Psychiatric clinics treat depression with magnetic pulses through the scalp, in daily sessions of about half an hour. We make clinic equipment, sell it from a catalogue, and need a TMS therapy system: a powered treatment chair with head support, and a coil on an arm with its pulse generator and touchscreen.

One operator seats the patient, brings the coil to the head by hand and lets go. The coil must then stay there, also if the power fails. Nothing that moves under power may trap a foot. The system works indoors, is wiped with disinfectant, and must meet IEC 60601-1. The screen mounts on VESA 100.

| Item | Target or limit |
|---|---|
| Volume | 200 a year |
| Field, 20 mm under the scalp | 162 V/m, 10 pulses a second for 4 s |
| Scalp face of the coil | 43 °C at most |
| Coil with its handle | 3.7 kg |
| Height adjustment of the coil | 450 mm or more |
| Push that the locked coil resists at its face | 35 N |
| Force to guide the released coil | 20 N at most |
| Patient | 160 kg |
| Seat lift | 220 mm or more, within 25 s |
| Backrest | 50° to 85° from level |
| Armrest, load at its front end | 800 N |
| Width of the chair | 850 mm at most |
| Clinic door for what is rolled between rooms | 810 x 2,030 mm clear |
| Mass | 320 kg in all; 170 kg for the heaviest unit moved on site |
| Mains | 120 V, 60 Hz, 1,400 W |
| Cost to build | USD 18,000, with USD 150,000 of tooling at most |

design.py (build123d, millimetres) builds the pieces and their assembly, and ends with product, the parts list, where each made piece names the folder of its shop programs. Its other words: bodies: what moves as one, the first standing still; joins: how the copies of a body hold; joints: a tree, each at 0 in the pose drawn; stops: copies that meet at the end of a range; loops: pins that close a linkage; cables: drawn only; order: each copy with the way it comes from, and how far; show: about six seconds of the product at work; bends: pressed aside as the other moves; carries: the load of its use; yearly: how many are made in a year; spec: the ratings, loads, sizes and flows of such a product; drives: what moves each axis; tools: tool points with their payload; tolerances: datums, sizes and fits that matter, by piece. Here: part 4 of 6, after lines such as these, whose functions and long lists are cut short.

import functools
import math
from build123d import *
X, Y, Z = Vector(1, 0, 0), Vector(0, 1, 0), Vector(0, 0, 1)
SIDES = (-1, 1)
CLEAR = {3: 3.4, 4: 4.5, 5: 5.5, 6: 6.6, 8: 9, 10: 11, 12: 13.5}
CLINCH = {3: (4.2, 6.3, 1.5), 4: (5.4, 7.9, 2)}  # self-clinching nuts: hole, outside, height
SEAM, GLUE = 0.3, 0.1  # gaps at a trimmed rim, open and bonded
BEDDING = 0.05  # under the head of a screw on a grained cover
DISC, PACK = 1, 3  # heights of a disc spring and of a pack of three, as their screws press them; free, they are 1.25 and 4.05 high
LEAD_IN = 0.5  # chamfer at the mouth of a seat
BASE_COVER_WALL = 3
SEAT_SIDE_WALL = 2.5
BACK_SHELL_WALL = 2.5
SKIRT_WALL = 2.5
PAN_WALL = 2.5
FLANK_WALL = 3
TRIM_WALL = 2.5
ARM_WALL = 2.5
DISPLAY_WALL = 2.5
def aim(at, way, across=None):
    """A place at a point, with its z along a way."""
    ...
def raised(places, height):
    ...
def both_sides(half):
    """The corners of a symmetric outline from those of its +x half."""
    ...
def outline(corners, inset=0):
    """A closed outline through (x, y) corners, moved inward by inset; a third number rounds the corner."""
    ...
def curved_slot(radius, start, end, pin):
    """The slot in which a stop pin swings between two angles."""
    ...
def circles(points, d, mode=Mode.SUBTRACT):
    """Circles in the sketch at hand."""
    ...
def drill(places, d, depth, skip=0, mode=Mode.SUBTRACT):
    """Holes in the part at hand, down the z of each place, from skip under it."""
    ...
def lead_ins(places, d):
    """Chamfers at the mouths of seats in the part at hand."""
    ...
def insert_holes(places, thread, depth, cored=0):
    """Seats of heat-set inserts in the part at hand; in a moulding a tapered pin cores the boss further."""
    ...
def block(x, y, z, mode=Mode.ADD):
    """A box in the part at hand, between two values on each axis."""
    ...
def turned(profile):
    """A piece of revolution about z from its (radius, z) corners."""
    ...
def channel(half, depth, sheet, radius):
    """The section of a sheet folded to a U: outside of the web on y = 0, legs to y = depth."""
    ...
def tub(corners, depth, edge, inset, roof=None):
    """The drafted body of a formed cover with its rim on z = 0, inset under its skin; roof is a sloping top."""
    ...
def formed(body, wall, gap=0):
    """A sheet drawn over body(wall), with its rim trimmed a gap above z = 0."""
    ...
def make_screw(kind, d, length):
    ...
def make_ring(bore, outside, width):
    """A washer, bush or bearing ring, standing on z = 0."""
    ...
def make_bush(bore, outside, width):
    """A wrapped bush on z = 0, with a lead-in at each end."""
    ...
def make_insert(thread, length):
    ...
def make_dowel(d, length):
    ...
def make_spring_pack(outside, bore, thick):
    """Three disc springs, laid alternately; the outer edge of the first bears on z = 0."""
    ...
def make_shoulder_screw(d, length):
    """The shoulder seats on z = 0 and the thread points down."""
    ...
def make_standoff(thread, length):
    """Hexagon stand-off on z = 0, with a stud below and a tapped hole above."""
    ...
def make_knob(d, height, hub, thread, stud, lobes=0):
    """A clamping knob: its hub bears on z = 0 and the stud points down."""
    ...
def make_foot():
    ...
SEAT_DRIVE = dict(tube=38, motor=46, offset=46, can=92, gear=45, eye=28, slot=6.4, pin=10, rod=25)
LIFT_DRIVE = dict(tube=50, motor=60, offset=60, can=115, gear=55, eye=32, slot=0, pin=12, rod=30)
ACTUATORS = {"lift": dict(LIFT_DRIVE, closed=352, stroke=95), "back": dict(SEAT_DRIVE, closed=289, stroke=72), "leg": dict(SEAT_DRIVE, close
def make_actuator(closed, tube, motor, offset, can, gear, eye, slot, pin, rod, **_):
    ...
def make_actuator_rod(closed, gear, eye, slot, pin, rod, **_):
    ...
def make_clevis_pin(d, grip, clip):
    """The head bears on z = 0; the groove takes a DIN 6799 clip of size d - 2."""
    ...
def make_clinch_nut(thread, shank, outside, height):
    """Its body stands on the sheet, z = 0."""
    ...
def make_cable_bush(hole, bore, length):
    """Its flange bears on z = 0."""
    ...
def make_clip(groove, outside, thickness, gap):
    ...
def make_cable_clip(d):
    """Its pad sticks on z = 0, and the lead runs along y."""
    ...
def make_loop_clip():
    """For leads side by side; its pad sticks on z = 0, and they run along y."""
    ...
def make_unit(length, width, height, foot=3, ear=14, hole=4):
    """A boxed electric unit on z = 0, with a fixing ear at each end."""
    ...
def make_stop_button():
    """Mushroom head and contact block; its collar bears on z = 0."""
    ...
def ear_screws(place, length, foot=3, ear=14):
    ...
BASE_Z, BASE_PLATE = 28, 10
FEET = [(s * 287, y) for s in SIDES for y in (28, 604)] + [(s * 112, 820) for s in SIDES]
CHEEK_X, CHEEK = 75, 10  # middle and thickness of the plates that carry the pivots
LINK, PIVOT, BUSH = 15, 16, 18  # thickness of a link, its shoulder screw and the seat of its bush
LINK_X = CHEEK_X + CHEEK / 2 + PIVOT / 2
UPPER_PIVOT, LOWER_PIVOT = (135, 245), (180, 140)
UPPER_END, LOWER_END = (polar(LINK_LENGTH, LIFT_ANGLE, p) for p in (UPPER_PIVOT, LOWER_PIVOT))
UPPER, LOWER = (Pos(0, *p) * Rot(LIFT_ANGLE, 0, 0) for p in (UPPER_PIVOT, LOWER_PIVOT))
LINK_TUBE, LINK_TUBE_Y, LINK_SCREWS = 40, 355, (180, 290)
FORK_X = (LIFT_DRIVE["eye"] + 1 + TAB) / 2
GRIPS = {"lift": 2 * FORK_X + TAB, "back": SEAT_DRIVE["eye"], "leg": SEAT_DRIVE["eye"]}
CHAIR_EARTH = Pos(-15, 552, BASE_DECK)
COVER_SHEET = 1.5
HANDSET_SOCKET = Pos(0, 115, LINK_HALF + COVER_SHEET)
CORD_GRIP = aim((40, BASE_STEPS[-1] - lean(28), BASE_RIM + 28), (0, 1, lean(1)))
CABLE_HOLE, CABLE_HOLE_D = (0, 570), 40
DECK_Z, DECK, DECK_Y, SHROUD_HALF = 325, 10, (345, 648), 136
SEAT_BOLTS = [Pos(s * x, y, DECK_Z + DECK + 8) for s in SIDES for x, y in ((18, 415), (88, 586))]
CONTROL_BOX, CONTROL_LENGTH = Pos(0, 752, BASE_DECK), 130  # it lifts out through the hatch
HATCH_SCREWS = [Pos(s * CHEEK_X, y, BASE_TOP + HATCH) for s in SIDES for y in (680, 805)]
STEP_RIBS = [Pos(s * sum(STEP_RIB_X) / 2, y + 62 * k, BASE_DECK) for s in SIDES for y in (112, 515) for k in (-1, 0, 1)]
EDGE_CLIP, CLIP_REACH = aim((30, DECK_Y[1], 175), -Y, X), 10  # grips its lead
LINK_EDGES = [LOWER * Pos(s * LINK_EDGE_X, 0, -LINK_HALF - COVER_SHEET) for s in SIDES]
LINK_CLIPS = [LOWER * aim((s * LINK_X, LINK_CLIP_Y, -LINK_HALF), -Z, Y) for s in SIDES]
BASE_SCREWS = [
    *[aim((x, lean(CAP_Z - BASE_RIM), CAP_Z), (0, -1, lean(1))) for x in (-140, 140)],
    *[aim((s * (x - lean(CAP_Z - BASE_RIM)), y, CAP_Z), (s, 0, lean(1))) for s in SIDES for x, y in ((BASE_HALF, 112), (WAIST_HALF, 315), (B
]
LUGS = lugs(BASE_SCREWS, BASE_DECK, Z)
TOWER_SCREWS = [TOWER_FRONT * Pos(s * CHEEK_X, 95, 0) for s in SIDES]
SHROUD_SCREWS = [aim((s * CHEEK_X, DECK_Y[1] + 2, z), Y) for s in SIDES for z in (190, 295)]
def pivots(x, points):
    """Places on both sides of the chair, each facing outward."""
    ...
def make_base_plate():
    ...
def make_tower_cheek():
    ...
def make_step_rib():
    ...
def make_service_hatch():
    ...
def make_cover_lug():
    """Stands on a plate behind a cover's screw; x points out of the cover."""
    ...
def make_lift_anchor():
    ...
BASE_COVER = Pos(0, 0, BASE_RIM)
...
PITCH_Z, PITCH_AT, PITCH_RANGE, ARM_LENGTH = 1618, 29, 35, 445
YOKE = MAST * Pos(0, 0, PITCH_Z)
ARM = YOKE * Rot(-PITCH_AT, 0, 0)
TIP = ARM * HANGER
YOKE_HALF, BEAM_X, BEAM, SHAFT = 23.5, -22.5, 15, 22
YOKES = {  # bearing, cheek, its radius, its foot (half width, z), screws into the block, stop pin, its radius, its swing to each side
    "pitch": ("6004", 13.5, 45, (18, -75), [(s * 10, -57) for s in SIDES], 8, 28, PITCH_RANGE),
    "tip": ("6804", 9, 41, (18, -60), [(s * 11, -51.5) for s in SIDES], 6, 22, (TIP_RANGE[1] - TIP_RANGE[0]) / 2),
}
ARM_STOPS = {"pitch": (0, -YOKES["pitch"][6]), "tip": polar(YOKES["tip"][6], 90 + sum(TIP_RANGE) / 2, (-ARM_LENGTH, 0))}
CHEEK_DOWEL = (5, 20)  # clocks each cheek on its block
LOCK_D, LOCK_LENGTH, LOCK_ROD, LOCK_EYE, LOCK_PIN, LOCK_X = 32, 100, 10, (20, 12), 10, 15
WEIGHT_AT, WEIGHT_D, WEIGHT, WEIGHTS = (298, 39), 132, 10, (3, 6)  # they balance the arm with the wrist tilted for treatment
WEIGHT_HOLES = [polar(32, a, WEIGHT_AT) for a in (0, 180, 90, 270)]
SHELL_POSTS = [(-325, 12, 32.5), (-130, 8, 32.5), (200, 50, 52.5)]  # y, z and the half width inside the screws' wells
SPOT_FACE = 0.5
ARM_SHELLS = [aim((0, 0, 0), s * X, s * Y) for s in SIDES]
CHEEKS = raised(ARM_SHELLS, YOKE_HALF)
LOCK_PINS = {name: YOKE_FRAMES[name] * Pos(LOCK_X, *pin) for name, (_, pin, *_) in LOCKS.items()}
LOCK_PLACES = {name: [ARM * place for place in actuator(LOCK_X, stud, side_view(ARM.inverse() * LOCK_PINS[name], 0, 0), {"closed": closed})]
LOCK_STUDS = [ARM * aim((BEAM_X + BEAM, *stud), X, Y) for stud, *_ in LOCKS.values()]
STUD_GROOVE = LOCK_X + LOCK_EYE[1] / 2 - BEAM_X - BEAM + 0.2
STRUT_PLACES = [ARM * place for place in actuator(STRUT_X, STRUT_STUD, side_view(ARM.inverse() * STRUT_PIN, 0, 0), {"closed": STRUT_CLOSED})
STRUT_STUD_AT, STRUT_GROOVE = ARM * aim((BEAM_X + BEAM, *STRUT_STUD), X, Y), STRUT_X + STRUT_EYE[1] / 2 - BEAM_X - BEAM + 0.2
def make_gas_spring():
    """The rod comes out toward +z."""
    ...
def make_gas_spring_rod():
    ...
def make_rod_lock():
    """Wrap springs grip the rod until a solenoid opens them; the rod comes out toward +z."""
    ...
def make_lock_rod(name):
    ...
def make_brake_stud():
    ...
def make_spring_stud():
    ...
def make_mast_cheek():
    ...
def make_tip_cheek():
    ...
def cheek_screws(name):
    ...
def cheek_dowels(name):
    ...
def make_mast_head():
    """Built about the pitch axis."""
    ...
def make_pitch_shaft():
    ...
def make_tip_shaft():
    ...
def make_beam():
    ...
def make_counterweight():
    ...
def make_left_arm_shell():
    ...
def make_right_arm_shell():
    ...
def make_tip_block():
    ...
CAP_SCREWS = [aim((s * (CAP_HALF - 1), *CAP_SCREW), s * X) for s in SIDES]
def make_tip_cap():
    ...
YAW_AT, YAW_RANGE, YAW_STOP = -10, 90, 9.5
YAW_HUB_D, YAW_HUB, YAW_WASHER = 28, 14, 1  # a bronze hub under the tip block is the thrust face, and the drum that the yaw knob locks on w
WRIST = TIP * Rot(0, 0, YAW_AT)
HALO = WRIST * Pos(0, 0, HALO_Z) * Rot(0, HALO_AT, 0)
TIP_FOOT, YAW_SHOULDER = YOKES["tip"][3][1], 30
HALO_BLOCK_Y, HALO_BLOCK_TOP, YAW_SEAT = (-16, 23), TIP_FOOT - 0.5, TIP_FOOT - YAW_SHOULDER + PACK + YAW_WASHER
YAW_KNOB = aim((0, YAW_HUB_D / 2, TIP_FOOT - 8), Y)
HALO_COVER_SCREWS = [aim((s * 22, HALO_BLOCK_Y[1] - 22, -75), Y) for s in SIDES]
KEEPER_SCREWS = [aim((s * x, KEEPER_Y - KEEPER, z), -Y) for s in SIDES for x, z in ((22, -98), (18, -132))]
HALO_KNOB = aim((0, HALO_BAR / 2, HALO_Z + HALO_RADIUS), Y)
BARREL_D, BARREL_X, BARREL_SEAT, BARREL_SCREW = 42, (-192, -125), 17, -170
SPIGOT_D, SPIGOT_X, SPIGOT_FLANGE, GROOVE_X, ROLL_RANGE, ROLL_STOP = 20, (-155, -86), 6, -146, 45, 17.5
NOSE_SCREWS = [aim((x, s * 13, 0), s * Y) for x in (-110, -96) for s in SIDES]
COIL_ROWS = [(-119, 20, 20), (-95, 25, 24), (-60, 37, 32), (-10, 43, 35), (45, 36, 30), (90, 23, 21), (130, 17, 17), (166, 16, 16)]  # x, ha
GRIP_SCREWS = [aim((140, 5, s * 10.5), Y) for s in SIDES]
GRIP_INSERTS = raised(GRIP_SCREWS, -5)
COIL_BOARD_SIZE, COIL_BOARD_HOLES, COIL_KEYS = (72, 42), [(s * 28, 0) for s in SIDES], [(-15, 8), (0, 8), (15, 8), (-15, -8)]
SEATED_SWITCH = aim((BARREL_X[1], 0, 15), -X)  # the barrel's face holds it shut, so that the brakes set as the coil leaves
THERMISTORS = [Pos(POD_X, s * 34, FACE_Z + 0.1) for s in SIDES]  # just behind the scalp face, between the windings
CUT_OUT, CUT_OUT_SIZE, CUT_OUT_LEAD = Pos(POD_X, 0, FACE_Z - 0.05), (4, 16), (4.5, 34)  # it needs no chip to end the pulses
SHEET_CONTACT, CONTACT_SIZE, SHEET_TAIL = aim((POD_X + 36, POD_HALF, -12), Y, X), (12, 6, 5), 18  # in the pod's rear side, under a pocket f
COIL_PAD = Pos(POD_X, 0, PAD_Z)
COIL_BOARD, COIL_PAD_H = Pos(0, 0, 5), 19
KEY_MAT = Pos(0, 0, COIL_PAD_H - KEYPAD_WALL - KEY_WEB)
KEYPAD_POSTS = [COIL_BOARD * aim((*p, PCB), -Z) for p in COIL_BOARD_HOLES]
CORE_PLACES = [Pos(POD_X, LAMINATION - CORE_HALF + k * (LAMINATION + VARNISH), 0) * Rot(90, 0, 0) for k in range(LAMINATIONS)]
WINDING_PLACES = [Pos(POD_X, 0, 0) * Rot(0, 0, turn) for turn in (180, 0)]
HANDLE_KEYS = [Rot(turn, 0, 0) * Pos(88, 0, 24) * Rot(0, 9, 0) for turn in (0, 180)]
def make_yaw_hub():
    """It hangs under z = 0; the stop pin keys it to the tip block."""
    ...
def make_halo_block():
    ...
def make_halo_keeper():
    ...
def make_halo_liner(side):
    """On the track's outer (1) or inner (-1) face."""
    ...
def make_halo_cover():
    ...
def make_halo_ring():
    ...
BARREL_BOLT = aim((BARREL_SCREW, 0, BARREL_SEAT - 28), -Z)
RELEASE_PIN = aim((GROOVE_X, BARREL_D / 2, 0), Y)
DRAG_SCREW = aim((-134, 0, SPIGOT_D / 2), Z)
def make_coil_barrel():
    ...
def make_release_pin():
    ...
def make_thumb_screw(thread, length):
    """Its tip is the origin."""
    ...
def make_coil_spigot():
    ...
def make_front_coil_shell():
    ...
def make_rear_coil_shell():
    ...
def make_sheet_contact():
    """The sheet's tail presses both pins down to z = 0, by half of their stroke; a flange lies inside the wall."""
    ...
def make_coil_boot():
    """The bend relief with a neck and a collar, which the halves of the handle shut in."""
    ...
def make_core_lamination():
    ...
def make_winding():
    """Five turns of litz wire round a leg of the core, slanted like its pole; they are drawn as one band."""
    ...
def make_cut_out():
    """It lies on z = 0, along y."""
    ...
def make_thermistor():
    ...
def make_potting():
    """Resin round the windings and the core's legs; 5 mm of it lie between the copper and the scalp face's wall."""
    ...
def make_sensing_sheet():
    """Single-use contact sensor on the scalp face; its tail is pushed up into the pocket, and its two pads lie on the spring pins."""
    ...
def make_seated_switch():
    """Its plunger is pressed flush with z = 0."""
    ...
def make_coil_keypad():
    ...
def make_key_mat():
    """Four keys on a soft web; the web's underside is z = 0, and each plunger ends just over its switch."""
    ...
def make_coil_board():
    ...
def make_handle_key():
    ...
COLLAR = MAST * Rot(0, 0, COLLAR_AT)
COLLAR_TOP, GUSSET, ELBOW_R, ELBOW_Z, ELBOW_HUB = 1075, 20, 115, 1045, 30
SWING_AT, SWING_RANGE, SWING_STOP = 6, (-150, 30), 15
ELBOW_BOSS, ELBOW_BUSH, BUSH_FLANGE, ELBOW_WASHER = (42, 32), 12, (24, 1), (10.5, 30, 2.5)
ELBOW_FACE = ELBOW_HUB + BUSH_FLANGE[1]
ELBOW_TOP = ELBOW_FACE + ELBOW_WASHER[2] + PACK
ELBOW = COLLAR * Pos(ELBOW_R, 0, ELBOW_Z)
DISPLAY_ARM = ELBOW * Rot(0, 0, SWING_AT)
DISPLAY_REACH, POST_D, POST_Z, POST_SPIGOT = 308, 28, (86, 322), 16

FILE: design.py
KNUCKLE = DISPLAY_ARM * Pos(DISPLAY_REACH, 0, POST_Z[1]) * Rot(0, 0, -20)
TURN_RANGE, TURN_STOP, KNUCKLE_HALF, KNUCKLE_H, TILT_AXIS = (-60, 60), 10, 18, 30, (-26, 15)
TILT_AT, TILT_RANGE, TILT_STOP, BRACKET, BRACKET_DEPTH = 10, (-20, 5), 12, 3, 22
DISPLAY_DEPTH, BEZEL, SCREEN, VESA = 32, 10, (230, 306), 100  # VESA 100: four M4 on a square of 100
DISPLAY_BACK = KNUCKLE * Pos(0, *TILT_AXIS) * Rot(90 - TILT_AT, 0, 0) * Pos(0, 0, BRACKET_DEPTH)  # z toward the viewer
DISPLAY_FACE = DISPLAY_BACK * Pos(0, 0, DISPLAY_DEPTH)
MONITOR_FLANGE, BEZEL_HOLES = 2, [(s * 133, y) for s in SIDES for y in (-145, -20, 145)]  # the bezel and its handle are screwed to the monitor's frame
BEZEL_SEATS = [aim((*p, 0), -Z) for p in BEZEL_HOLES]
LAMP_AT = Pos(108, -168, BEZEL)
VESA_HOLES = [(s * VESA / 2, t * VESA / 2) for s in SIDES for t in SIDES]


def make_display_collar():
    low, r, bore = MAST_Z[0], COLLAR_D / 2, MAST_D / 2 + 0.15
    with BuildPart() as collar:
        add(turned([(bore + 1, low), (r - 1, low), (r, low + 1), (r, COLLAR_TOP - 2), (r - 2, COLLAR_TOP), (bore, COLLAR_TOP), (bore, low + 1)]))
        screws = [Rot(0, 0, -COLLAR_AT) * p for p in MAST_SCREWS]
        drill(screws, CLEAR[8], 12)
        drill(screws, 16, 2, -2)
        drill([Rot(0, 0, -COLLAR_AT) * DISPLAY_LEAD], 12, 12, -10)
    return collar.part


def make_display_gusset():
    end, top = ELBOW_R - ELBOW_BOSS[0] / 2, ELBOW_Z - BUSH_FLANGE[1]
    with BuildPart() as gusset:
        with BuildSketch(Plane.XZ):
            add(outline([(COLLAR_D / 2, MAST_Z[0] + 3), (58, MAST_Z[0] + 6, 30), (end, top - ELBOW_BOSS[1]), (end, top), (50, top), (50, COLLAR_TOP - 3, 4), (COLLAR_D / 2, COLLAR_TOP - 3)]))
        extrude(amount=GUSSET / 2, both=True)
    return gusset.part


def make_elbow_boss():
    """Built about the elbow, under the lower bush's flange."""
    r, bore, top = ELBOW_BOSS[0] / 2, PIVOT / 2, -BUSH_FLANGE[1]
    low = top - ELBOW_BOSS[1]
    with BuildPart() as boss:
        add(turned([(0, low), (r - 1, low), (r, low + 1), (r, top - 0.5), (r - 0.5, top), (0, top)]))
        drill([Pos(0, 0, top)], 2 * bore, ELBOW_BOSS[1])
        lead_ins([aim((0, 0, low), -Z)], 2 * bore)
        drill([Pos(-SWING_STOP, 0, top)], 5, ELBOW_BOSS[1])
    return boss.part


def make_elbow_pin():
    """Pressed into the boss from below, up to its head; the disc springs sit on its spigot."""
    low, seat, r, top = -BUSH_FLANGE[1] - ELBOW_BOSS[1], PIVOT / 2 + 0.02, PIVOT / 2 - 0.02, ELBOW_FACE - 0.5
    with BuildPart() as pin:
        add(turned([(0, low - 2), (10.5, low - 2), (11, low - 1.5), (11, low), (seat, low), (seat, -3), (r, -2), (r, top - LEAD_IN), (r - LEAD_IN, top), (5, top), (5, ELBOW_TOP), (0, ELBOW_TOP)]))
        drill([Pos(0, 0, ELBOW_TOP)], 6, 15)
    return pin.part


def make_flanged_bush():
    """Its flange bears on z = 0."""
    (flange, thick), r = BUSH_FLANGE, BUSH / 2
    return turned([(PIVOT / 2, thick), (flange / 2, thick), (flange / 2, 0), (r, 0), (r, thick + 1 - ELBOW_BUSH), (r - 0.4, thick - ELBOW_BUSH), (PIVOT / 2, thick - ELBOW_BUSH)])


def display_arm_casting():
    top = ELBOW_HUB
    with BuildPart() as arm:
        with BuildSketch(Plane.XZ):
            add(outline([(-25, 0), (90, 0, 200), (190, 18, 400), (DISPLAY_REACH - 22, POST_Z[0] - 24), (DISPLAY_REACH + 20, POST_Z[0] - 24), (DISPLAY_REACH + 20, POST_Z[0]), (DISPLAY_REACH - 30, POST_Z[0], 30), (150, 42, 400), (30, top), (-25, top)]))
        extrude(amount=25, both=True)
        with BuildSketch(Plane.XY.offset(-20)):
            add(outline([(-21, -21, 20), (22, -21, 60), (60, -12, 100), (DISPLAY_REACH - 50, -12, 100), (DISPLAY_REACH - 18, -16, 100), (DISPLAY_REACH + 16, -16, 15),
                         (DISPLAY_REACH + 16, 16, 15), (DISPLAY_REACH - 18, 16, 100), (DISPLAY_REACH - 50, 12, 100), (60, 12, 100), (22, 21, 60), (-21, 21, 20)]))
        extrude(amount=150, mode=Mode.INTERSECT)
    return arm.part


def make_display_arm():
    with BuildPart() as arm:
        add(display_arm_casting())
        drill([Pos(0, 0, ELBOW_HUB)], BUSH, ELBOW_HUB)
        lead_ins([Pos(0, 0, ELBOW_HUB), aim((0, 0, 0), -Z)], BUSH)
        drill([Pos(DISPLAY_REACH, 0, POST_Z[0])], POST_SPIGOT, 24)
        with BuildSketch():
            add(curved_slot(SWING_STOP, 180 - SWING_AT - SWING_RANGE[1], 180 - SWING_AT - SWING_RANGE[0], 5))
        extrude(amount=8, mode=Mode.SUBTRACT)
    return arm.part


def make_display_post():
    (low, high), r, spigot = POST_Z, POST_D / 2, POST_SPIGOT / 2 + 0.025
    with BuildPart() as post:
        add(turned([(0, low - 23), (spigot - 0.5, low - 23), (spigot, low - 22), (spigot, low), (r, low), (r, high - 0.5), (r - 0.5, high), (0, high)]))
        drill([Pos(0, 0, high)], 8, 18)
        drill([Pos(TURN_STOP, 0, high)], 4, 16)
    return post.part


def make_display_knuckle():
    with BuildPart() as knuckle:
        with BuildSketch():
            add(outline(both_sides([(KNUCKLE_HALF, TILT_AXIS[0] - 12, 2), (KNUCKLE_HALF, 17, 16)])))
            Circle(5, mode=Mode.SUBTRACT)
        extrude(amount=KNUCKLE_H - PACK)
        with BuildSketch():
            add(curved_slot(TURN_STOP, 20 - TURN_RANGE[1], 20 - TURN_RANGE[0], 4))
        extrude(amount=5, mode=Mode.SUBTRACT)
        drill([aim((KNUCKLE_HALF, *TILT_AXIS), X)], 8, 2 * KNUCKLE_HALF)
        drill([aim((KNUCKLE_HALF, TILT_AXIS[0] + TILT_STOP, TILT_AXIS[1]), X)], 4, 17)
    return knuckle.part


def make_display_bracket():
    """Two wings on the VESA holes, with the ears of the tilt hinge folded out of its middle."""
    t, half = BRACKET, KNUCKLE_HALF + BRACKET
    with BuildPart() as bracket:
        with BuildSketch(Plane.XZ):
            add(channel(half, BRACKET_DEPTH + 22, t, t), rotation=180)
        extrude(amount=18, both=True)
        with BuildSketch():
            for s in SIDES:
                add(outline([(-half + 2 * t, s * 18), (half - 2 * t, s * 18), (half - 2 * t, s * 26), (60, s * 40, 4), (60, s * 60, 8), (-60, s * 60, 8), (-60, s * 40, 4), (-half + 2 * t, s * 26)]))
            circles(VESA_HOLES, CLEAR[4])
        extrude(amount=-t)
        with BuildSketch(Plane.YZ):
            with Locations((0, -BRACKET_DEPTH)):
                Circle(4.1)
                add(curved_slot(TILT_STOP, 270 + TILT_AT - TILT_RANGE[1], 270 + TILT_AT - TILT_RANGE[0], 4))
        extrude(amount=half, both=True, mode=Mode.SUBTRACT)
    return bracket.part


DISPLAY_SHELL = Pos(0, 0, DISPLAY_DEPTH) * Rot(0, 180, 0)


def display_body(inset):
    return tub(both_sides([(146, -176, 20), (146, 174, 20)]), DISPLAY_DEPTH, 16, inset)


def make_display_shell():
    with BuildPart() as shell:
        add(formed(display_body, DISPLAY_WALL, GLUE))
        drill([Pos(*p, DISPLAY_DEPTH) for p in VESA_HOLES], CLEAR[4], 6, -1)
        drill([aim((0, -176, 11), -Y)], 8, 8, -2)  # cable
    return shell.part


def make_monitor():
    with BuildPart() as monitor:
        block((-125, 125), (-156, 156), (DISPLAY_WALL, DISPLAY_DEPTH))
        block((-SCREEN[0] / 2 + 1, SCREEN[0] / 2 - 1), (-SCREEN[1] / 2 + 1, SCREEN[1] / 2 - 1), (DISPLAY_DEPTH, DISPLAY_DEPTH + 6))
        block((-140, 140), (-156, 156), (DISPLAY_DEPTH - MONITOR_FLANGE, DISPLAY_DEPTH))
        drill([Pos(*p, DISPLAY_DEPTH) for p in BEZEL_HOLES], CLEAR[4], MONITOR_FLANGE)
        drill([aim((*p, DISPLAY_WALL), -Z) for p in VESA_HOLES], 4, 10)
    return monitor.part


def make_display_bezel():
    with BuildPart() as bezel:
        with BuildSketch():
            add(outline([(-150, 178, 14), (-150, -186, 14), (20, -214, 500), (182, -214, 50), (202, -120, 200), (188, -26, 20), (150, -26, 8), (150, 178, 14)]))
        extrude(amount=BEZEL)
        fillet(bezel.edges().group_by(Axis.Z)[-1], 5)
        with BuildSketch():
            RectangleRounded(*SCREEN, 3.5)
            add(outline([(151, -46, 6), (174, -46, 8), (184, -120, 150), (171, -180, 6), (151, -180, 6)]))
        extrude(amount=BEZEL, mode=Mode.SUBTRACT)
        insert_holes(BEZEL_SEATS, 4, 7)
        drill([LAMP_AT], 5, BEZEL)
    return bezel.part


def make_power_lamp():
    """Its rim bears on z = 0."""
    return turned([(0, -14), (2.45, -14), (2.45, 0), (3.5, 0), (3.5, 1.5, 1), (0, 1.5)])


# ================================================================ ASSEMBLY
def within(frame, places):
    return [frame * place for place in places]


def placed(piece, places, frame=Pos()):
    return [frame * place * piece for place in places]


def pair(x, frame=Pos()):
    return [frame * Pos(s * x, 0, 0) for s in SIDES]


def under(frame, points, depth):
    return [frame * aim((*p, -depth), -Z) for p in points]


LINK_PIVOTS, FRAME_PIVOTS = [UPPER_PIVOT, LOWER_PIVOT, UPPER_END, LOWER_END], [BACK_PIVOT, LEG_PIVOT]
PIVOT_SCREWS = pivots(LINK_X - PIVOT / 2, LINK_PIVOTS) + pivots(RIB_X - PIVOT / 2, FRAME_PIVOTS)
STEM_KNOB_AT = BACK * aim((0, STEM_KNOB, STEM_Z - STEM / 2), -Z)

TILT_KNOB_AT, OBLIQUE_KNOB_AT = HEAD * aim((EAR_X + EAR / 2, 0, 0), X), HEAD * aim((0, POST, OBLIQUE_Z), Y)
GUIDE_KNOB_AT, PAD_KNOB_AT = GUIDE * Pos(0, 0, GUIDE_HUB), GUIDE * PAD_HUB * aim((-PAD_ARM, 0, 0), -X)
INDEX_SCREW_AT = GUIDE * INDEX * aim((INDEX_LENGTH / 2, BAR_SIZE[0] / 2, 0), Y)
DOOR_Y = POST_FACE + RAIL_SHEET + DOOR
FANS = [CONSOLE * aim((s * FAN_AT[0], DOOR_Y - DOOR, FAN_AT[1]), Y, X) for s in SIDES]
INLETS = [CONSOLE * aim((s * INLET_AT[0], DOOR_Y, INLET_AT[1]), Y, -X) for s in SIDES]
DOOR_STUDS = [CONSOLE * aim((s * DOOR_EARTH[0], DOOR_Y - DOOR - STUD_FOOT, DOOR_EARTH[1]), -Y, Z) for s in SIDES]
DOOR_BUTTON = CONSOLE * aim((DOOR_STOP[0], DOOR_Y, DOOR_STOP[1]), Y, X)
HORN_SEATS = [CONSOLE * aim((s * CABINET_HALF, *p), -s * X) for s in SIDES for p in HORN_SCREWS]
EARTH_LUGS = within(CONSOLE, EARTH_STUDS) + DOOR_STUDS + [CHAIR_EARTH]
SOCKETS = [CONSOLE * place * SOCKET for place in SOCKET_BLOCKS]
TIP_PIVOT = ARM * Pos(0, -ARM_LENGTH, 0)
BEAM_FACES = {-1: BEAM_X, 1: BEAM_X + BEAM}
SHELL_STANDOFFS = {}
for side, face in BEAM_FACES.items():
    for *at, half in SHELL_POSTS:
        SHELL_STANDOFFS.setdefault(round(half - side * face), []).append(ARM * aim((face, *at), side * X))
WEIGHT_FACES = {s: BEAM_FACES[s] + s * count * WEIGHT for s, count in zip(SIDES, WEIGHTS)}
WEIGHT_PLATES = [ARM * Pos(BEAM_FACES[s] + s * k * WEIGHT - (s < 0) * WEIGHT, 0, 0) for s, count in zip(SIDES, WEIGHTS) for k in range(count)]
YAW_SCREW = TIP * aim((0, 0, TIP_FOOT), -Z)
TILT_SPRINGS = [KNUCKLE * aim((s * (KNUCKLE_HALF + BRACKET), *TILT_AXIS), s * X) for s in SIDES]
MAINS_PLUG = Pos(-230, 800, 12)
LARGE_WASHER, SPINE_WASHER = 1.6, (8.4, 35, 5)

SCREWS = {  # head, thread, length, places
    "Control box screw": ("cap", 4, 12, ear_screws(CONTROL_BOX, CONTROL_LENGTH)),
    "Base cover screw": ("capped", 5, 16, BASE_SCREWS),
    "Hatch screw": ("button", 5, 12, HATCH_SCREWS),
    "Tower cover screw": ("button", 5, 12, TOWER_SCREWS),
    "Upper cover screw": ("button", 5, 12, within(UPPER, link_screws(1))),
    "Lower cover screw": ("button", 5, 12, within(LOWER, link_screws(-1))),
    "Shroud screw": ("button", 5, 12, SHROUD_SCREWS),
    "Seat bolt": ("cap", 10, 20, SEAT_BOLTS),
    "Seat cushion screw": ("pan", 4.8, 13, under(SEAT, SEAT_FIXINGS, PAN)),
    "Back cushion screw": ("pan", 4.8, 13, under(BACK, BACK_FIXINGS, PAN)),
    "Leg cushion screw": ("pan", 4.8, 16, under(LEG, CALF_FIXINGS + HEEL_FIXINGS, LEG_PAN)),
    "Seat side screw": ("button", 4, 8, [SEAT * aim((s * (SEAT_HALF + SEAT_SIDE_WALL + BEDDING), *p), s * X) for s in SIDES for p in SEAT_SIDE_SCREWS]),
    "Back shell screw": ("button", 5, 12, within(BACK, BACK_SHELL_SCREWS + SIDE_SCREWS)),
    "Handset screw": ("button", 5, 16, raised([BACK * HANDSET], 3)),
    "Armrest hinge screw": ("cap", 6, 12, [hinge * Pos(*p, HINGE - 6.5) for hinge in HINGES for p in HINGE_HOLES]),
    "Spine screw": ("button", 8, 20, raised(SPINE_SEATS, SPINE_WASHER[2])),
    "Leg shell screw": ("button", 5, 12, raised(within(LEG, LEG_SHELL_SCREWS), 3 * BEDDING)),
    "Head plate screw": ("sunk", 5, 16, within(HEAD, EAR_SCREWS + BOSS_SCREWS + HOUSING_SCREWS)),
    "Guide clamp screw": ("button", 5, 16, [HEAD * CLAMP_SCREW]),
    "Bar end screw": ("button", 6, 12, raised([GUIDE * BAR_END], LARGE_WASHER)),
    "Power unit screw": ("cap", 4, 12, within(CONSOLE, FLOOR_SCREWS)),
    "Busbar screw": ("cap", 8, 16, within(CONSOLE, BUSBAR_SCREWS + raised(CABLE_LUGS, LUG))),
    "Earth screw": ("button", 5, 12, raised([*within(CONSOLE, EARTH_STUDS), CHAIR_EARTH], EARTH_LUG + LOCK_WASHER)),
    "Power case screw": ("button", 5, 12, within(CONSOLE, CASE_SCREWS)),
    "Shelf screw": ("button", 4, 8, within(CONSOLE, SHELF_SCREWS)),
    "Contactor screw": ("button", 4, 8, within(CONSOLE, CONTACTOR_SCREWS)),
    "Bridge screw": ("button", 5, 12, within(CONSOLE, BRIDGE_SCREWS)),
    "Brake board screw": ("cap", 3, 6, raised(within(CONSOLE, BOARD_POSTS), BOARD_POST + PCB)),
    "Rail screw": ("cap", 5, 16, within(CONSOLE, RAIL_SCREWS)),
    "Table screw": ("cap", 5, 20, within(SLIDE, TABLE_SCREWS)),
    "Housing bolt": ("cap", 6, 20, within(SLIDE, HOUSING_BOLTS)),
    "Swivel brake screw": ("cap", 5, 25, [SLIDE * Pos(*p, TABLE_Z + TABLE) for p in BRAKE_HOLES]),
    "Shutter screw": ("button", 5, 12, within(SLIDE, SHUTTER_SCREWS)),
    "Skirt screw": ("button", 5, 12, raised(within(CONSOLE, SKIRT_POSTS), SKIRT_POST + SKIRT_WALL)),
    "Belly pan screw": ("button", 5, 12, raised(within(CONSOLE, PAN_POSTS), PAN_POST + PAN_WALL)),
    "Front cover screw": ("button", 5, 16, raised(within(CONSOLE, FRONT_POSTS), FRONT_POST + PANEL_STACK)),
    "Socket block screw": ("button", 5, 14, within(CONSOLE, BLOCK_SCREWS)),
    "Cover rail screw": ("button", 4, 8, [CONSOLE * aim((s * POST_X, end * (POST_FACE + RAIL_SHEET), COVER_RAIL_Z[end] + t * COVER_RAIL_SCREW), end * Y) for end in SIDES for s in SIDES for t in SIDES]),
    "Horn screw": ("button", 6, 12, raised(HORN_SEATS, FLANK_WALL + RAIL_SHEET)),
    "Handle screw": ("cap", 8, 20, [CONSOLE * aim((s * (CABINET_HALF + HORN - 8), *HANDLE_AT), s * X) for s in SIDES]),
    "Trim screw": ("button", 5, 12, within(CONSOLE, TRIM_SCREWS)),
    "Door screw": ("button", 4, 8, [CONSOLE * aim((s * x, DOOR_Y, z), Y) for s in SIDES for x, z in DOOR_HOLES]),
    "Fan screw": ("button", 4, 12, [CONSOLE * aim((s * x, DOOR_Y, z), Y) for s in SIDES for x, z in FAN_HOLES]),
    "Mast screw": ("button", 8, 25, within(MAST, MAST_SCREWS)),
    "Mast head screw": ("button", 5, 12, within(MAST, HEAD_SCREWS)),
    "Mast cheek screw": ("cap", 5, 12, within(YOKE, cheek_screws("pitch"))),
    "Tip cheek screw": ("cap", 5, 12, within(TIP, cheek_screws("tip"))),
    "Short weight screw": ("button", 8, 40, [ARM * aim((WEIGHT_FACES[-1], *p), -X) for p in WEIGHT_HOLES[2:]]),
    "Long weight screw": ("button", 8, 70, [ARM * aim((WEIGHT_FACES[1], *p), X) for p in WEIGHT_HOLES[:2]]),
    "Arm shell screw": ("button", 4, 8, [ARM * aim((s * (half + ARM_WALL - SPOT_FACE), y, z), s * X) for s in SIDES for y, z, half in SHELL_POSTS]),
    "Tip cap screw": ("button", 4, 10, within(TIP, CAP_SCREWS)),
    "Halo cover screw": ("cap", 5, 25, within(WRIST, HALO_COVER_SCREWS)),
    "Keeper screw": ("sunk", 5, 20, within(WRIST, KEEPER_SCREWS)),
    "Barrel bolt": ("cap", 6, 40, [HALO * BARREL_BOLT]),
    "Coil nose screw": ("cap", 4, 12, within(HALO, NOSE_SCREWS)),
    "Grip screw": ("cap", 3, 10, within(HALO, GRIP_SCREWS)),
    "Coil board screw": ("cap", 3, 8, under(HALO * COIL_PAD * COIL_BOARD, COIL_BOARD_HOLES, 0)),
    "Tilt screw": ("cap", 8, 16, raised(TILT_SPRINGS, DISC)),
    "Elbow screw": ("button", 6, 12, raised([ELBOW], ELBOW_TOP + LARGE_WASHER)),
    "VESA screw": ("button", 4, 12, under(DISPLAY_BACK, VESA_HOLES, BRACKET)),
    "Bezel screw": ("button", 4, 8, raised(within(DISPLAY_FACE, BEZEL_SEATS), MONITOR_FLANGE)),
}
DOWELS = {  # diameter, length, places
    "Head stop pin": (5, 32, [BACK * aim((EAR_X + 2, STEM_TOP - HEAD_STOP, STEM_Z), X)]),
    "Guide stop pin": (GUIDE_PIN, 20, [GUIDE * Pos(GUIDE_STOP, 0, 6), GUIDE * PAD_HUB * aim((-6, 0, PAD_STOP), -X)]),
    "Swivel stop pin": (8, 40, within(SLIDE, SWIVEL_STOPS)),
    "Swivel finger": (8, 30, [MAST * SWIVEL_FINGER]),
    "Cheek dowel": (*CHEEK_DOWEL, within(YOKE, cheek_dowels("pitch")) + within(TIP, cheek_dowels("tip"))),
    "Brake pin": (LOCK_PIN, 40, [LOCK_PINS["pitch"] * aim((YOKE_HALF + YOKES["pitch"][1] - LOCK_X, 0, 0), X)]),  # beam and shell keep it in the cheek
    "Tip pin": (LOCK_PIN, 36, [LOCK_PINS["tip"] * aim((YOKE_HALF + 9 - LOCK_X, 0, 0), X)]),
    "Pitch stop pin": (8, 28, [ARM * aim((BEAM_FACES[1] + 2, *ARM_STOPS["pitch"]), X)]),
    "Tip stop pin": (6, 24, [ARM * aim((BEAM_FACES[1] + 1, *ARM_STOPS["tip"]), X)]),
    "Yaw stop pin": (5, 30, [TIP * aim((0, YAW_STOP, TIP_FOOT - YAW_HUB - 4), -Z)]),
    "Roll stop pin": (4, 14, [HALO * aim((BARREL_X[1] + 5, 0, -ROLL_STOP), X)]),
    "Swing stop pin": (5, 30, [ELBOW * Pos(-SWING_STOP, 0, 7)]),
    "Turn stop pin": (4, 20, [DISPLAY_ARM * Pos(DISPLAY_REACH + TURN_STOP, 0, POST_Z[1] + 4)]),
    "Tilt stop pin": (4, 20, [KNUCKLE * aim((KNUCKLE_HALF + BRACKET, TILT_AXIS[0] + TILT_STOP, TILT_AXIS[1]), X)]),
}
STANDOFFS = {  # thread, length, places
    "Board stand-off": (3, BOARD_POST, within(CONSOLE, BOARD_POSTS)),
    "Skirt stand-off": (5, SKIRT_POST, within(CONSOLE, SKIRT_POSTS)),
    "Belly stand-off": (5, PAN_POST, within(CONSOLE, PAN_POSTS)),
    "Front stand-off": (5, FRONT_POST, within(CONSOLE, FRONT_POSTS)),
    **{f"Arm stand-off {length} mm": (4, length, places) for length, places in SHELL_STANDOFFS.items()},
}
KNOBS = {  # diameter, height, hub, thread, stud, lobes, places
    "Height knob": (50, 20, 38, 8, 28, 5, [STEM_KNOB_AT]),
    "Head tilt knob": (50, 18, 14, 8, 28, 5, [TILT_KNOB_AT]),
    "Oblique knob": (96, 14, 34, 8, 28, 0, [OBLIQUE_KNOB_AT]),
    "Guide knob": (40, 18, 4, 6, 40, 0, [GUIDE_KNOB_AT]),
    "Side pad knob": (40, 20, 4, 6, 25, 5, [PAD_KNOB_AT]),
    "Halo knob": (32, 12, 6, 6, 20, 5, raised([WRIST * HALO_KNOB], 20)),
    "Yaw knob": (28, 8, 14, 6, 10, 5, raised([WRIST * YAW_KNOB], 10)),
}
INSERTS = {  # thread, length, places
    "Housing insert": (5, 8, raised(within(HEAD, HOUSING_SCREWS), -HEAD_PLATE)),
    "Guide insert": (6, 10, [GUIDE, GUIDE * aim(PAD_PIVOT, -X), GUIDE * BAR_END]),
    "Index insert": (4, 6, [GUIDE * INDEX * INDEX_BOSS]),
    "Socket block insert": (5, 8, raised(within(CONSOLE, BLOCK_SCREWS), -PANEL_STACK)),
    "Halo cover insert": (5, 8, [WRIST * aim((p.position.X, HALO_BLOCK_Y[0], p.position.Z), Y) for p in HALO_COVER_SCREWS]),
    "Keypad insert": (3, 5, within(HALO * COIL_PAD, KEYPAD_POSTS)),
    "Grip insert": (3, 5, within(HALO, GRIP_INSERTS)),
    "Bezel insert": (4, 6, within(DISPLAY_FACE, BEZEL_SEATS)),
}
CLINCH_NUTS = {  # thread, hole, outside, height, places
    "Seat pan nut": (4, *CLINCH[4], [SEAT * aim((s * (SEAT_HALF - PAN), *p), -s * X) for s in SIDES for p in SEAT_SIDE_SCREWS]),
    "Shelf nut": (4, *CLINCH[4], under(CONSOLE, [(p.position.X, p.position.Y) for p in SHELF_SCREWS], CASE_SHEET - CASE_TOP)),
    "Contactor nut": (4, *CLINCH[4], [CONSOLE * p * aim((0, 0, -3 - CASE_SHEET), -Z) for p in CONTACTOR_SCREWS]),
    "Board nut": (3, *CLINCH[3], under(CONSOLE, [(p.position.X, p.position.Y) for p in BOARD_POSTS], CASE_SHEET - CASE_TOP)),
}
FASTENERS = {name: (make, row) for make, table in ((make_screw, SCREWS), (make_dowel, DOWELS), (make_standoff, STANDOFFS), (make_knob, KNOBS), (make_insert, INSERTS), (make_clinch_nut, CLINCH_NUTS)) for name, row in table.items()}


def fasteners(name):
    make, (*sizes, places) = FASTENERS[name]
    return placed(make(*sizes), raised(places, -sizes[1]) if make is make_dowel else places)


def bearing_ring(size, outer):
    bore, race, outside, width = BEARINGS[size]
    return make_ring(race + 0.1, outside, width) if outer else make_ring(bore, race, width)


if __name__ == "__main__":
    assembly = Compound(children=[
        make_base_plate(),  # Base plate-1
        *placed(make_tower_cheek(), pair(CHEEK_X)),  # Tower cheek
        *placed(make_cover_lug(), LUGS + within(BACK, SIDE_LUGS)),  # Cover lug
        *placed(make_step_rib(), STEP_RIBS),  # Step rib
        *placed(make_lift_anchor(), pair(FORK_X)),  # Lift anchor
        *placed(make_foot(), [Pos(*p, BASE_Z) for p in FEET]),  # Levelling foot
        CONTROL_BOX * make_unit(CONTROL_LENGTH, 120, 40),  # Chair control box-1
        BASE_COVER * make_base_cover(),  # Base cover-1
        make_service_hatch(),  # Service hatch-1
        CORD_GRIP * make_cord_grip(),  # Cord grip-1
        MAINS_PLUG * make_mains_plug(),  # Mains plug-1
        TOWER_COVER * make_tower_cover(),  # Tower cover-1
        *placed(make_lift_link(), pair(LINK_X, UPPER) + pair(LINK_X, LOWER)),  # Lift link
        *placed(make_link_tube(), [link * Pos(0, LINK_TUBE_Y, 0) for link in (UPPER, LOWER)]),  # Link tube
        *placed(make_lift_lug(), pair(FORK_X, UPPER)),  # Lift lug
        UPPER * make_upper_lift_cover(),  # Upper lift cover-1
        UPPER * make_cover_lip(),  # Cover lip-1
        LOWER * make_lower_lift_cover(),  # Lower lift cover-1
        *placed(make_bush(PIVOT, BUSH, LINK), raised(PIVOT_SCREWS, (PIVOT - LINK) / 2)),  # Pivot bush
        *placed(make_shoulder_screw(PIVOT, PIVOT), PIVOT_SCREWS),  # Pivot screw
        *placed(make_nut(12, 6, 3), raised(PIVOT_SCREWS, -CHEEK - 6)),  # Pivot lock nut
        DRIVES["lift"][0] * make_actuator(**ACTUATORS["lift"]),  # Lift actuator-1
        DRIVES["lift"][1] * make_actuator_rod(**ACTUATORS["lift"]),  # Lift actuator rod-1
        DRIVES["back"][0] * make_actuator(**ACTUATORS["back"]),  # Back actuator-1
        DRIVES["back"][1] * make_actuator_rod(**ACTUATORS["back"]),  # Back actuator rod-1
        DRIVES["leg"][0] * make_actuator(**ACTUATORS["leg"]),  # Leg actuator-1
        DRIVES["leg"][1] * make_actuator_rod(**ACTUATORS["leg"]),  # Leg actuator rod-1
        *placed(make_clevis_pin(LIFT_DRIVE["pin"], GRIPS["lift"], 1.2), CLEVIS_PINS[:2]),  # Lift pin
        *placed(make_clip(10, 20, 1.2, 8.5), raised(CLEVIS_PINS[:2], -GRIPS["lift"] - 1.65)),  # Lift clip
        *placed(make_clevis_pin(SEAT_DRIVE["pin"], GRIPS["back"], 1), CLEVIS_PINS[2:]),  # Clevis pin
        *placed(make_clip(8, 16, 1, 6.8), raised(CLEVIS_PINS[2:], -GRIPS["back"] - 1.45)),  # Clevis clip
        *placed(make_carrier_cheek(), pair(CHEEK_X)),  # Carrier cheek
        make_carrier_deck(),  # Carrier deck-1
        make_carrier_shroud(),  # Carrier shroud-1
        make_safety_edge(),  # Safety edge-1
        *placed(make_link_edge(), LINK_EDGES),  # Link safety edge
        *placed(make_cable_clip(3), [EDGE_CLIP, *LINK_CLIPS]),  # Cable clip
        make_seat_foot(),  # Seat foot-1
        Pos(*CABLE_HOLE, FOOT_Z + FOOT_PLATE) * make_cable_bush(CABLE_HOLE_D, 34, FOOT_PLATE + DECK + 1),  # Harness bush-1
        *placed(make_seat_cheek(), pair(SEAT_CHEEK_X)),  # Seat cheek
        SEAT * make_seat_pan(),  # Seat pan-1
        *placed(make_seat_tube(), [Pos(0, y, -PAN - LINK_TUBE / 2) for y in SEAT_TUBES], SEAT),  # Seat tube
        *placed(make_seat_anchor(), ANCHORS),  # Seat anchor
        SEAT_SIDES[1] * make_left_seat_side(),  # Left seat side-1
        SEAT_SIDES[0] * make_right_seat_side(),  # Right seat side-1
        SEAT * make_seat_board(),  # Seat board-1
        SEAT * make_seat_foam(),  # Seat foam-1
        SEAT * make_seat_upholstery(),  # Seat upholstery-1
        *placed(make_back_rib(), pair(RIB_X, BACK)),  # Back rib
        BACK * make_back_pan(),  # Back pan-1
        *placed(make_crank_tube(), [BACK * Pos(0, *BACK_TUBE), LEG * Pos(0, *LEG_TUBE)]),  # Crank tube
        BACK * Pos(BACK_DRIVE_X, 0, 0) * make_back_crank(),  # Back crank-1
        BACK * Pos(0, *ARM_BAR_AT) * make_armrest_bar(),  # Armrest bar-1
        *placed(make_armrest_bracket(), HINGES),  # Armrest bracket
        *placed(make_armrest_hinge(), HINGES),  # Armrest hinge
        HINGES[0] * make_armrest_hinge_hub(-1),  # Right hinge hub-1
        HINGES[1] * make_armrest_hinge_hub(1),  # Left hinge hub-1
        BACK * make_stem_guide(),  # Stem guide-1
        BACK * make_stem_strap(),  # Stem strap-1
        BACK * BACK_SHELL * make_back_shell(),  # Back shell-1
        BACK * HANDSET * make_handset(),  # Handset-1
        *placed(make_stop_button(), [BACK * CHAIR_STOP, DOOR_BUTTON]),  # Stop button
        *placed(make_nut(22, 5), [BACK * CHAIR_STOP * Pos(0, 0, -BACK_SHELL_WALL - 5), DOOR_BUTTON * Pos(0, 0, -DOOR - 5)]),  # Button nut
        BACK * make_back_board(),  # Back board-1
        BACK * make_back_foam(),  # Back foam-1
        BACK * make_back_upholstery(),  # Back upholstery-1
        *placed(make_armrest_spine(), pair(ARMREST_X, ARMREST)),  # Armrest spine
        *placed(make_armrest_plate(), [Pos(s * (ARMREST_X + LINK / 2), 0, 0) * PLATE_AT * Rot(0, 90 - 90 * s, 0) for s in SIDES], ARMREST),  # Armrest plate
        *placed(make_ring(*SPINE_WASHER), SPINE_SEATS),  # Spine washer
        ARMREST * Pos(ARMREST_X - LINK / 2, 0, 0) * make_left_armrest(),  # Left armrest-1
        ARMREST * Pos(LINK / 2 - ARMREST_X, 0, 0) * make_right_armrest(),  # Right armrest-1
        *placed(make_leg_rib(), pair(RIB_X, LEG)),  # Leg rib
        LEG * make_leg_pan(),  # Leg pan-1
        LEG * make_heel_edge(),  # Heel safety edge-1
        LEG * Pos(LEG_DRIVE_X, 0, 0) * make_leg_crank(),  # Leg crank-1
        LEG * LEG_SHELL * make_leg_shell(),  # Leg shell-1
        LEG * make_calf_board(),  # Calf board-1
        LEG * make_calf_foam(),  # Calf foam-1
        LEG * make_calf_upholstery(),  # Calf upholstery-1
        LEG * make_heel_board(),  # Heel board-1
        LEG * make_heel_foam(),  # Heel foam-1
        LEG * make_heel_upholstery(),  # Heel upholstery-1
        BACK * make_head_stem(),  # Head stem-1
        HEAD * Pos(EAR_X, 0, 0) * make_head_ear(),  # Head ear-1
        *placed(make_rosette(), ROSETTES),  # Rosette
        HEAD * make_head_plate(),  # Head plate-1
        HEAD * make_head_housing(),  # Head housing-1
        HEAD * make_mid_plane_mark(),  # Mid-plane mark-1

        HEAD * OBLIQUE_PIVOT * make_oblique_boss(),  # Oblique boss-1
        HEAD_CUSHION * make_head_foam(),  # Head foam-1
        HEAD_CUSHION * make_head_upholstery(),  # Head upholstery-1
        HEAD * make_oblique_post(),  # Oblique post-1
        HEAD * make_guide_clamp(),  # Guide clamp-1
        GUIDE * make_guide_bar(),  # Guide bar-1
        GUIDE * BAR_END * make_ring(6.4, 18, LARGE_WASHER),  # Bar end washer-1
        GUIDE * INDEX * make_coil_index(),  # Coil index-1
        INDEX_SCREW_AT * make_thumb_screw(4, 10),  # Index screw-1
        GUIDE * PAD_HUB * make_side_pad_arm(),  # Side pad arm-1
        GUIDE * PAD_HUB * aim((0, *PAD_REACH), X) * make_side_pad(),  # Side pad-1
        CONSOLE * make_chassis(),  # Chassis-1
        *placed(make_castor_boss(), CASTORS, CONSOLE),  # Castor boss
        *placed(make_ballast_bar(), pair(BALLAST_AT[0], Pos(0, BALLAST_AT[1], CHASSIS_Z)), CONSOLE),  # Ballast bar
        *placed(make_castor_head(), CASTORS, CONSOLE),  # Castor head
        *placed(make_castor_fork(), CASTORS, CONSOLE),  # Castor fork
        *placed(make_castor_wheel(), [place * AXLE for place in CASTORS], CONSOLE),  # Castor wheel
        *placed(make_castor_tyre(), [place * AXLE for place in CASTORS], CONSOLE),  # Castor tyre
        *placed(make_front_post(), pair(POST_X, Pos(0, -POST_Y, 0)), CONSOLE),  # Front post
        *placed(make_rear_post(), pair(POST_X, Pos(0, POST_Y, 0)), CONSOLE),  # Rear post
        *placed(make_post_cap(), raised(TRIM_SCREWS, -TRIM_WALL), CONSOLE),  # Post cap
        CONSOLE * make_rail_deck(),  # Rail deck-1
        CONSOLE * make_front_plate(),  # Front plate-1
        *placed(make_door_sill(), SILLS, CONSOLE),  # Door sill
        CONSOLE * UNITS["transformer"][0] * make_unit(*UNITS["transformer"][1:]),  # Transformer-1
        CONSOLE * UNITS["capacitor"][0] * make_terminal_unit("capacitor"),  # Pulse capacitor-1
        CONSOLE * UNITS["thyristor"][0] * make_terminal_unit("thyristor", fins=True),  # Thyristor stack-1
        CONSOLE * UNITS["charger"][0] * make_unit(*UNITS["charger"][1:]),  # Capacitor charger-1
        CONSOLE * UNITS["computer"][0] * make_unit(*UNITS["computer"][1:]),  # Processor module-1
        CONSOLE * UNITS["supply"][0] * make_unit(*UNITS["supply"][1:]),  # Power supply-1
        CONSOLE * UNITS["isolator"][0] * make_unit(*UNITS["isolator"][1:]),  # Signal isolator-1
        CONSOLE * make_contactor_bridge(),  # Contactor bridge-1
        *placed(make_contactor(), CONTACTORS, CONSOLE),  # Socket contactor
        CONSOLE * PROTECTOR_AT * make_unit(*PROTECTOR),  # Charger protector-1
        CONSOLE * BUSBAR_AT * make_busbar(),  # Busbar-1
        *placed(make_cable_lug(), CABLE_LUGS, CONSOLE),  # Cable lug
        *placed(make_earth_stud(), raised(DOOR_STUDS, -STUD_FOOT)),  # Earth stud
        *placed(make_earth_lug(), EARTH_LUGS),  # Earth lug
        *placed(make_ring(5.1, 9.2, LOCK_WASHER), raised(EARTH_LUGS, EARTH_LUG)),  # Earth lock washer
        *placed(make_nut(5, 4.7, 1.5), raised(DOOR_STUDS, EARTH_LUG + LOCK_WASHER)),  # Earth nut
        CONSOLE * make_power_case(),  # Power case-1
        CONSOLE * BRAKE_BOARD * make_brake_board(),  # Brake board-1
        CONSOLE * SKIRT_COVER * make_base_skirt(),  # Base skirt-1
        CONSOLE * BELLY * make_belly_pan(),  # Belly pan-1
        CONSOLE * FLANKS[1] * make_left_flank(),  # Left flank-1
        CONSOLE * FLANKS[0] * make_right_flank(),  # Right flank-1
        *placed(make_cover_rail(), COVER_RAILS[-1], CONSOLE),  # Cover rail
        *placed(make_rear_cover_rail(), COVER_RAILS[1], CONSOLE),  # Rear cover rail
        CONSOLE * Pos(CABINET_HALF, 0, 0) * make_left_horn(),  # Left horn-1
        CONSOLE * Pos(-CABINET_HALF, 0, 0) * make_right_horn(),  # Right horn-1
        *placed(make_ring(6.4, HORN_SLEEVE, FLANK_WALL), HORN_SEATS),  # Horn sleeve
        CONSOLE * Pos(0, *HANDLE_AT) * make_handle_bar(),  # Handle bar-1
        CONSOLE * FRONT_COVER * make_front_cover(),  # Front cover-1
        CONSOLE * FRONT_FACE * make_socket_panel(),  # Socket panel-1
        *placed(make_socket_block(), SOCKET_BLOCKS, CONSOLE),  # Socket block
        *placed(make_pulse_socket(), SOCKETS),  # Pulse socket
        *placed(make_nut(30, 5), raised(SOCKETS, -8)),  # Pulse socket nut
        SOCKETS[1] * make_pulse_plug(),  # Pulse plug-1
        SOCKETS[0] * make_socket_cap(),  # Socket cap-1
        SOCKETS[1] * Pos(0, 0, 46) * make_boot(),  # Cable boot-1
        HALO * aim((COIL_ROWS[-1][0], 0, 0), X) * make_coil_boot(),  # Coil boot-1
        *placed(make_signal_socket(), [CONSOLE * SIGNAL_SOCKET, UPPER * HANDSET_SOCKET]),  # Signal socket
        *placed(make_nut(16, 4), [place * Pos(0, 0, -wall - 4) for place, wall in ((CONSOLE * SIGNAL_SOCKET, PANEL_STACK), (UPPER * HANDSET_SOCKET, COVER_SHEET), (CORD_GRIP, BASE_COVER_WALL))]),  # Panel nut
        CONSOLE * TRIM * make_top_trim(),  # Top trim-1
        CONSOLE * make_slot_seal(),  # Slot seal-1
        CONSOLE * TOP * make_top_cover(),  # Top cover-1
        CONSOLE * DOORS[0] * make_right_rear_door(),  # Right rear door-1
        CONSOLE * DOORS[1] * make_left_rear_door(),  # Left rear door-1
        *placed(make_fan(), FANS),  # Fan
        INLETS[0] * make_inlet(),  # Mains inlet-1
        INLETS[1] * make_inlet(),  # Master breaker-1
        *placed(make_rail(), pair(RAIL_X, Pos(0, 0, RAIL_Z)), CONSOLE),  # Rail
        *placed(make_carriage(64), CARRIAGES, SLIDE),  # Carriage
        SLIDE * RAIL_CLAMP * make_carriage(60, clamp=True),  # Rail brake-1
        *placed(make_buffer_tab(), BUFFERS, CONSOLE),  # Buffer tab
        *placed(make_buffer(), BUFFERS, CONSOLE),  # Slide buffer
        SLIDE * make_slide_table(),  # Slide table-1
        SLIDE * make_bearing_housing(),  # Bearing housing-1
        SLIDE * make_bearing_spacer(),  # Bearing spacer-1
        *placed(bearing_ring("6205", True), [Pos(0, 0, z) for z in SPINDLE_BEARINGS], SLIDE),  # Swivel bearing outer
        *placed(bearing_ring("6205", False), [Pos(0, 0, z) for z in SPINDLE_BEARINGS], SLIDE),  # Swivel bearing inner
        SLIDE * make_shutter(),  # Shutter-1
        SLIDE * SWIVEL_BRAKE * make_swivel_brake(),  # Swivel brake-1
        MAST * SWIVEL_BRAKE * make_swivel_brake_rotor(),  # Swivel brake rotor-1
        *placed(make_loop_clip(), LOOP_CLIPS),  # Loop clip
        MAST * make_spindle(),  # Spindle-1
        MAST * Pos(0, 0, CLIP_Z) * make_clip(23.9, 30, 1.2, 4.2),  # Spindle circlip-1
        MAST * SPINDLE_KEY * make_key(BRAKE_KEY, 25),  # Spindle key-1
        MAST * make_mast_ring(),  # Mast ring-1
        MAST * make_mast(),  # Mast-1
        MAST * DISPLAY_LEAD * Pos(0, 0, (COLLAR_D - MAST_D) / 2) * make_cable_bush(12, 8, 11),  # Grommet-1
        YOKE * make_mast_head(),  # Mast head-1
        *placed(make_mast_cheek(), CHEEKS, YOKE),  # Mast cheek
        *placed(bearing_ring("6004", True), CHEEKS, YOKE),  # Pitch bearing outer
        *placed(bearing_ring("6004", False), CHEEKS, YOKE),  # Pitch bearing inner
        LOCK_PLACES["pitch"][0] * make_rod_lock(),  # Pitch brake-1
        LOCK_PLACES["pitch"][1] * make_lock_rod("pitch"),  # Pitch brake rod-1
        ARM * make_pitch_shaft(),  # Pitch shaft-1
        TIP_PIVOT * make_tip_shaft(),  # Tip shaft-1
        *placed(make_brake_stud(), LOCK_STUDS),  # Brake stud
        *placed(make_clip(8, 16, 1, 6.8), raised(LOCK_STUDS, STUD_GROOVE + 0.05) + raised([STRUT_STUD_AT], STRUT_GROOVE + 0.05)),  # Brake clip
        ARM * make_beam(),  # Beam-1
        *placed(make_counterweight(), WEIGHT_PLATES),  # Counterweight
        ARM * ARM_SHELLS[1] * make_left_arm_shell(),  # Left arm shell-1
        ARM * ARM_SHELLS[0] * make_right_arm_shell(),  # Right arm shell-1
        *placed(make_tip_cheek(), CHEEKS, TIP),  # Tip cheek
        *placed(bearing_ring("6804", True), CHEEKS, TIP),  # Tip bearing outer
        *placed(bearing_ring("6804", False), CHEEKS, TIP),  # Tip bearing inner
        LOCK_PLACES["tip"][0] * make_rod_lock(),  # Tip brake-1
        LOCK_PLACES["tip"][1] * make_lock_rod("tip"),  # Tip brake rod-1
        STRUT_STUD_AT * make_spring_stud(),  # Spring stud-1
        STRUT_PLACES[0] * make_gas_spring(),  # Tip gas spring-1
        STRUT_PLACES[1] * make_gas_spring_rod(),  # Tip gas spring rod-1
        TIP * make_tip_block(),  # Tip block-1
        TIP * make_tip_cap(),  # Tip cap-1
        YAW_SCREW * make_shoulder_screw(10, YAW_SHOULDER),  # Yaw screw-1
        TIP * Pos(0, 0, TIP_FOOT) * make_yaw_hub(),  # Yaw hub-1
        YAW_SCREW * Pos(0, 0, YAW_SHOULDER - PACK - YAW_WASHER) * make_ring(10.1, 20.5, YAW_WASHER),  # Yaw washer-1
        *placed(make_spring_pack(20, 10.2, 0.8), raised([YAW_SCREW], YAW_SHOULDER - PACK) + raised([ELBOW], ELBOW_TOP - PACK) + raised([KNUCKLE], KNUCKLE_H - PACK)),  # Pivot spring
        WRIST * make_halo_block(),  # Halo block-1
        WRIST * make_halo_liner(1),  # Outer halo liner-1
        WRIST * make_halo_liner(-1),  # Inner halo liner-1
        WRIST * make_halo_keeper(),  # Halo keeper-1
        WRIST * make_halo_cover(),  # Halo cover-1
        HALO * make_halo_ring(),  # Halo ring-1
        HALO * make_coil_barrel(),  # Coil barrel-1
        HALO * RELEASE_PIN * make_release_pin(),  # Release pin-1
        HALO * DRAG_SCREW * make_thumb_screw(5, 16),  # Drag screw-1
        HALO * make_coil_spigot(),  # Coil spigot-1
        HALO * make_front_coil_shell(),  # Front coil shell-1
        HALO * make_rear_coil_shell(),  # Rear coil shell-1
        *placed(make_core_lamination(), CORE_PLACES, HALO),  # Core lamination
        *placed(make_winding(), WINDING_PLACES, HALO),  # Winding
        *placed(make_thermistor(), THERMISTORS, HALO),  # Thermistor
        HALO * CUT_OUT * make_cut_out(),  # Thermal cut-out-1
        HALO * SHEET_CONTACT * make_sheet_contact(),  # Sheet contact-1
        HALO * make_potting(),  # Potting-1
        HALO * make_sensing_sheet(),  # Sensing sheet-1
        HALO * SEATED_SWITCH * make_seated_switch(),  # Seated switch-1
        HALO * COIL_PAD * make_coil_keypad(),  # Coil keypad-1
        HALO * COIL_PAD * KEY_MAT * make_key_mat(),  # Key mat-1
        HALO * COIL_PAD * COIL_BOARD * make_coil_board(),  # Coil board-1
        *placed(make_handle_key(), HANDLE_KEYS, HALO),  # Brake button
        COLLAR * make_display_collar(),  # Display collar-1
        COLLAR * make_display_gusset(),  # Display gusset-1
        DISPLAY_ARM * make_display_arm(),  # Display arm-1
        ELBOW * make_elbow_boss(),  # Elbow boss-1
        ELBOW * make_elbow_pin(),  # Elbow pin-1
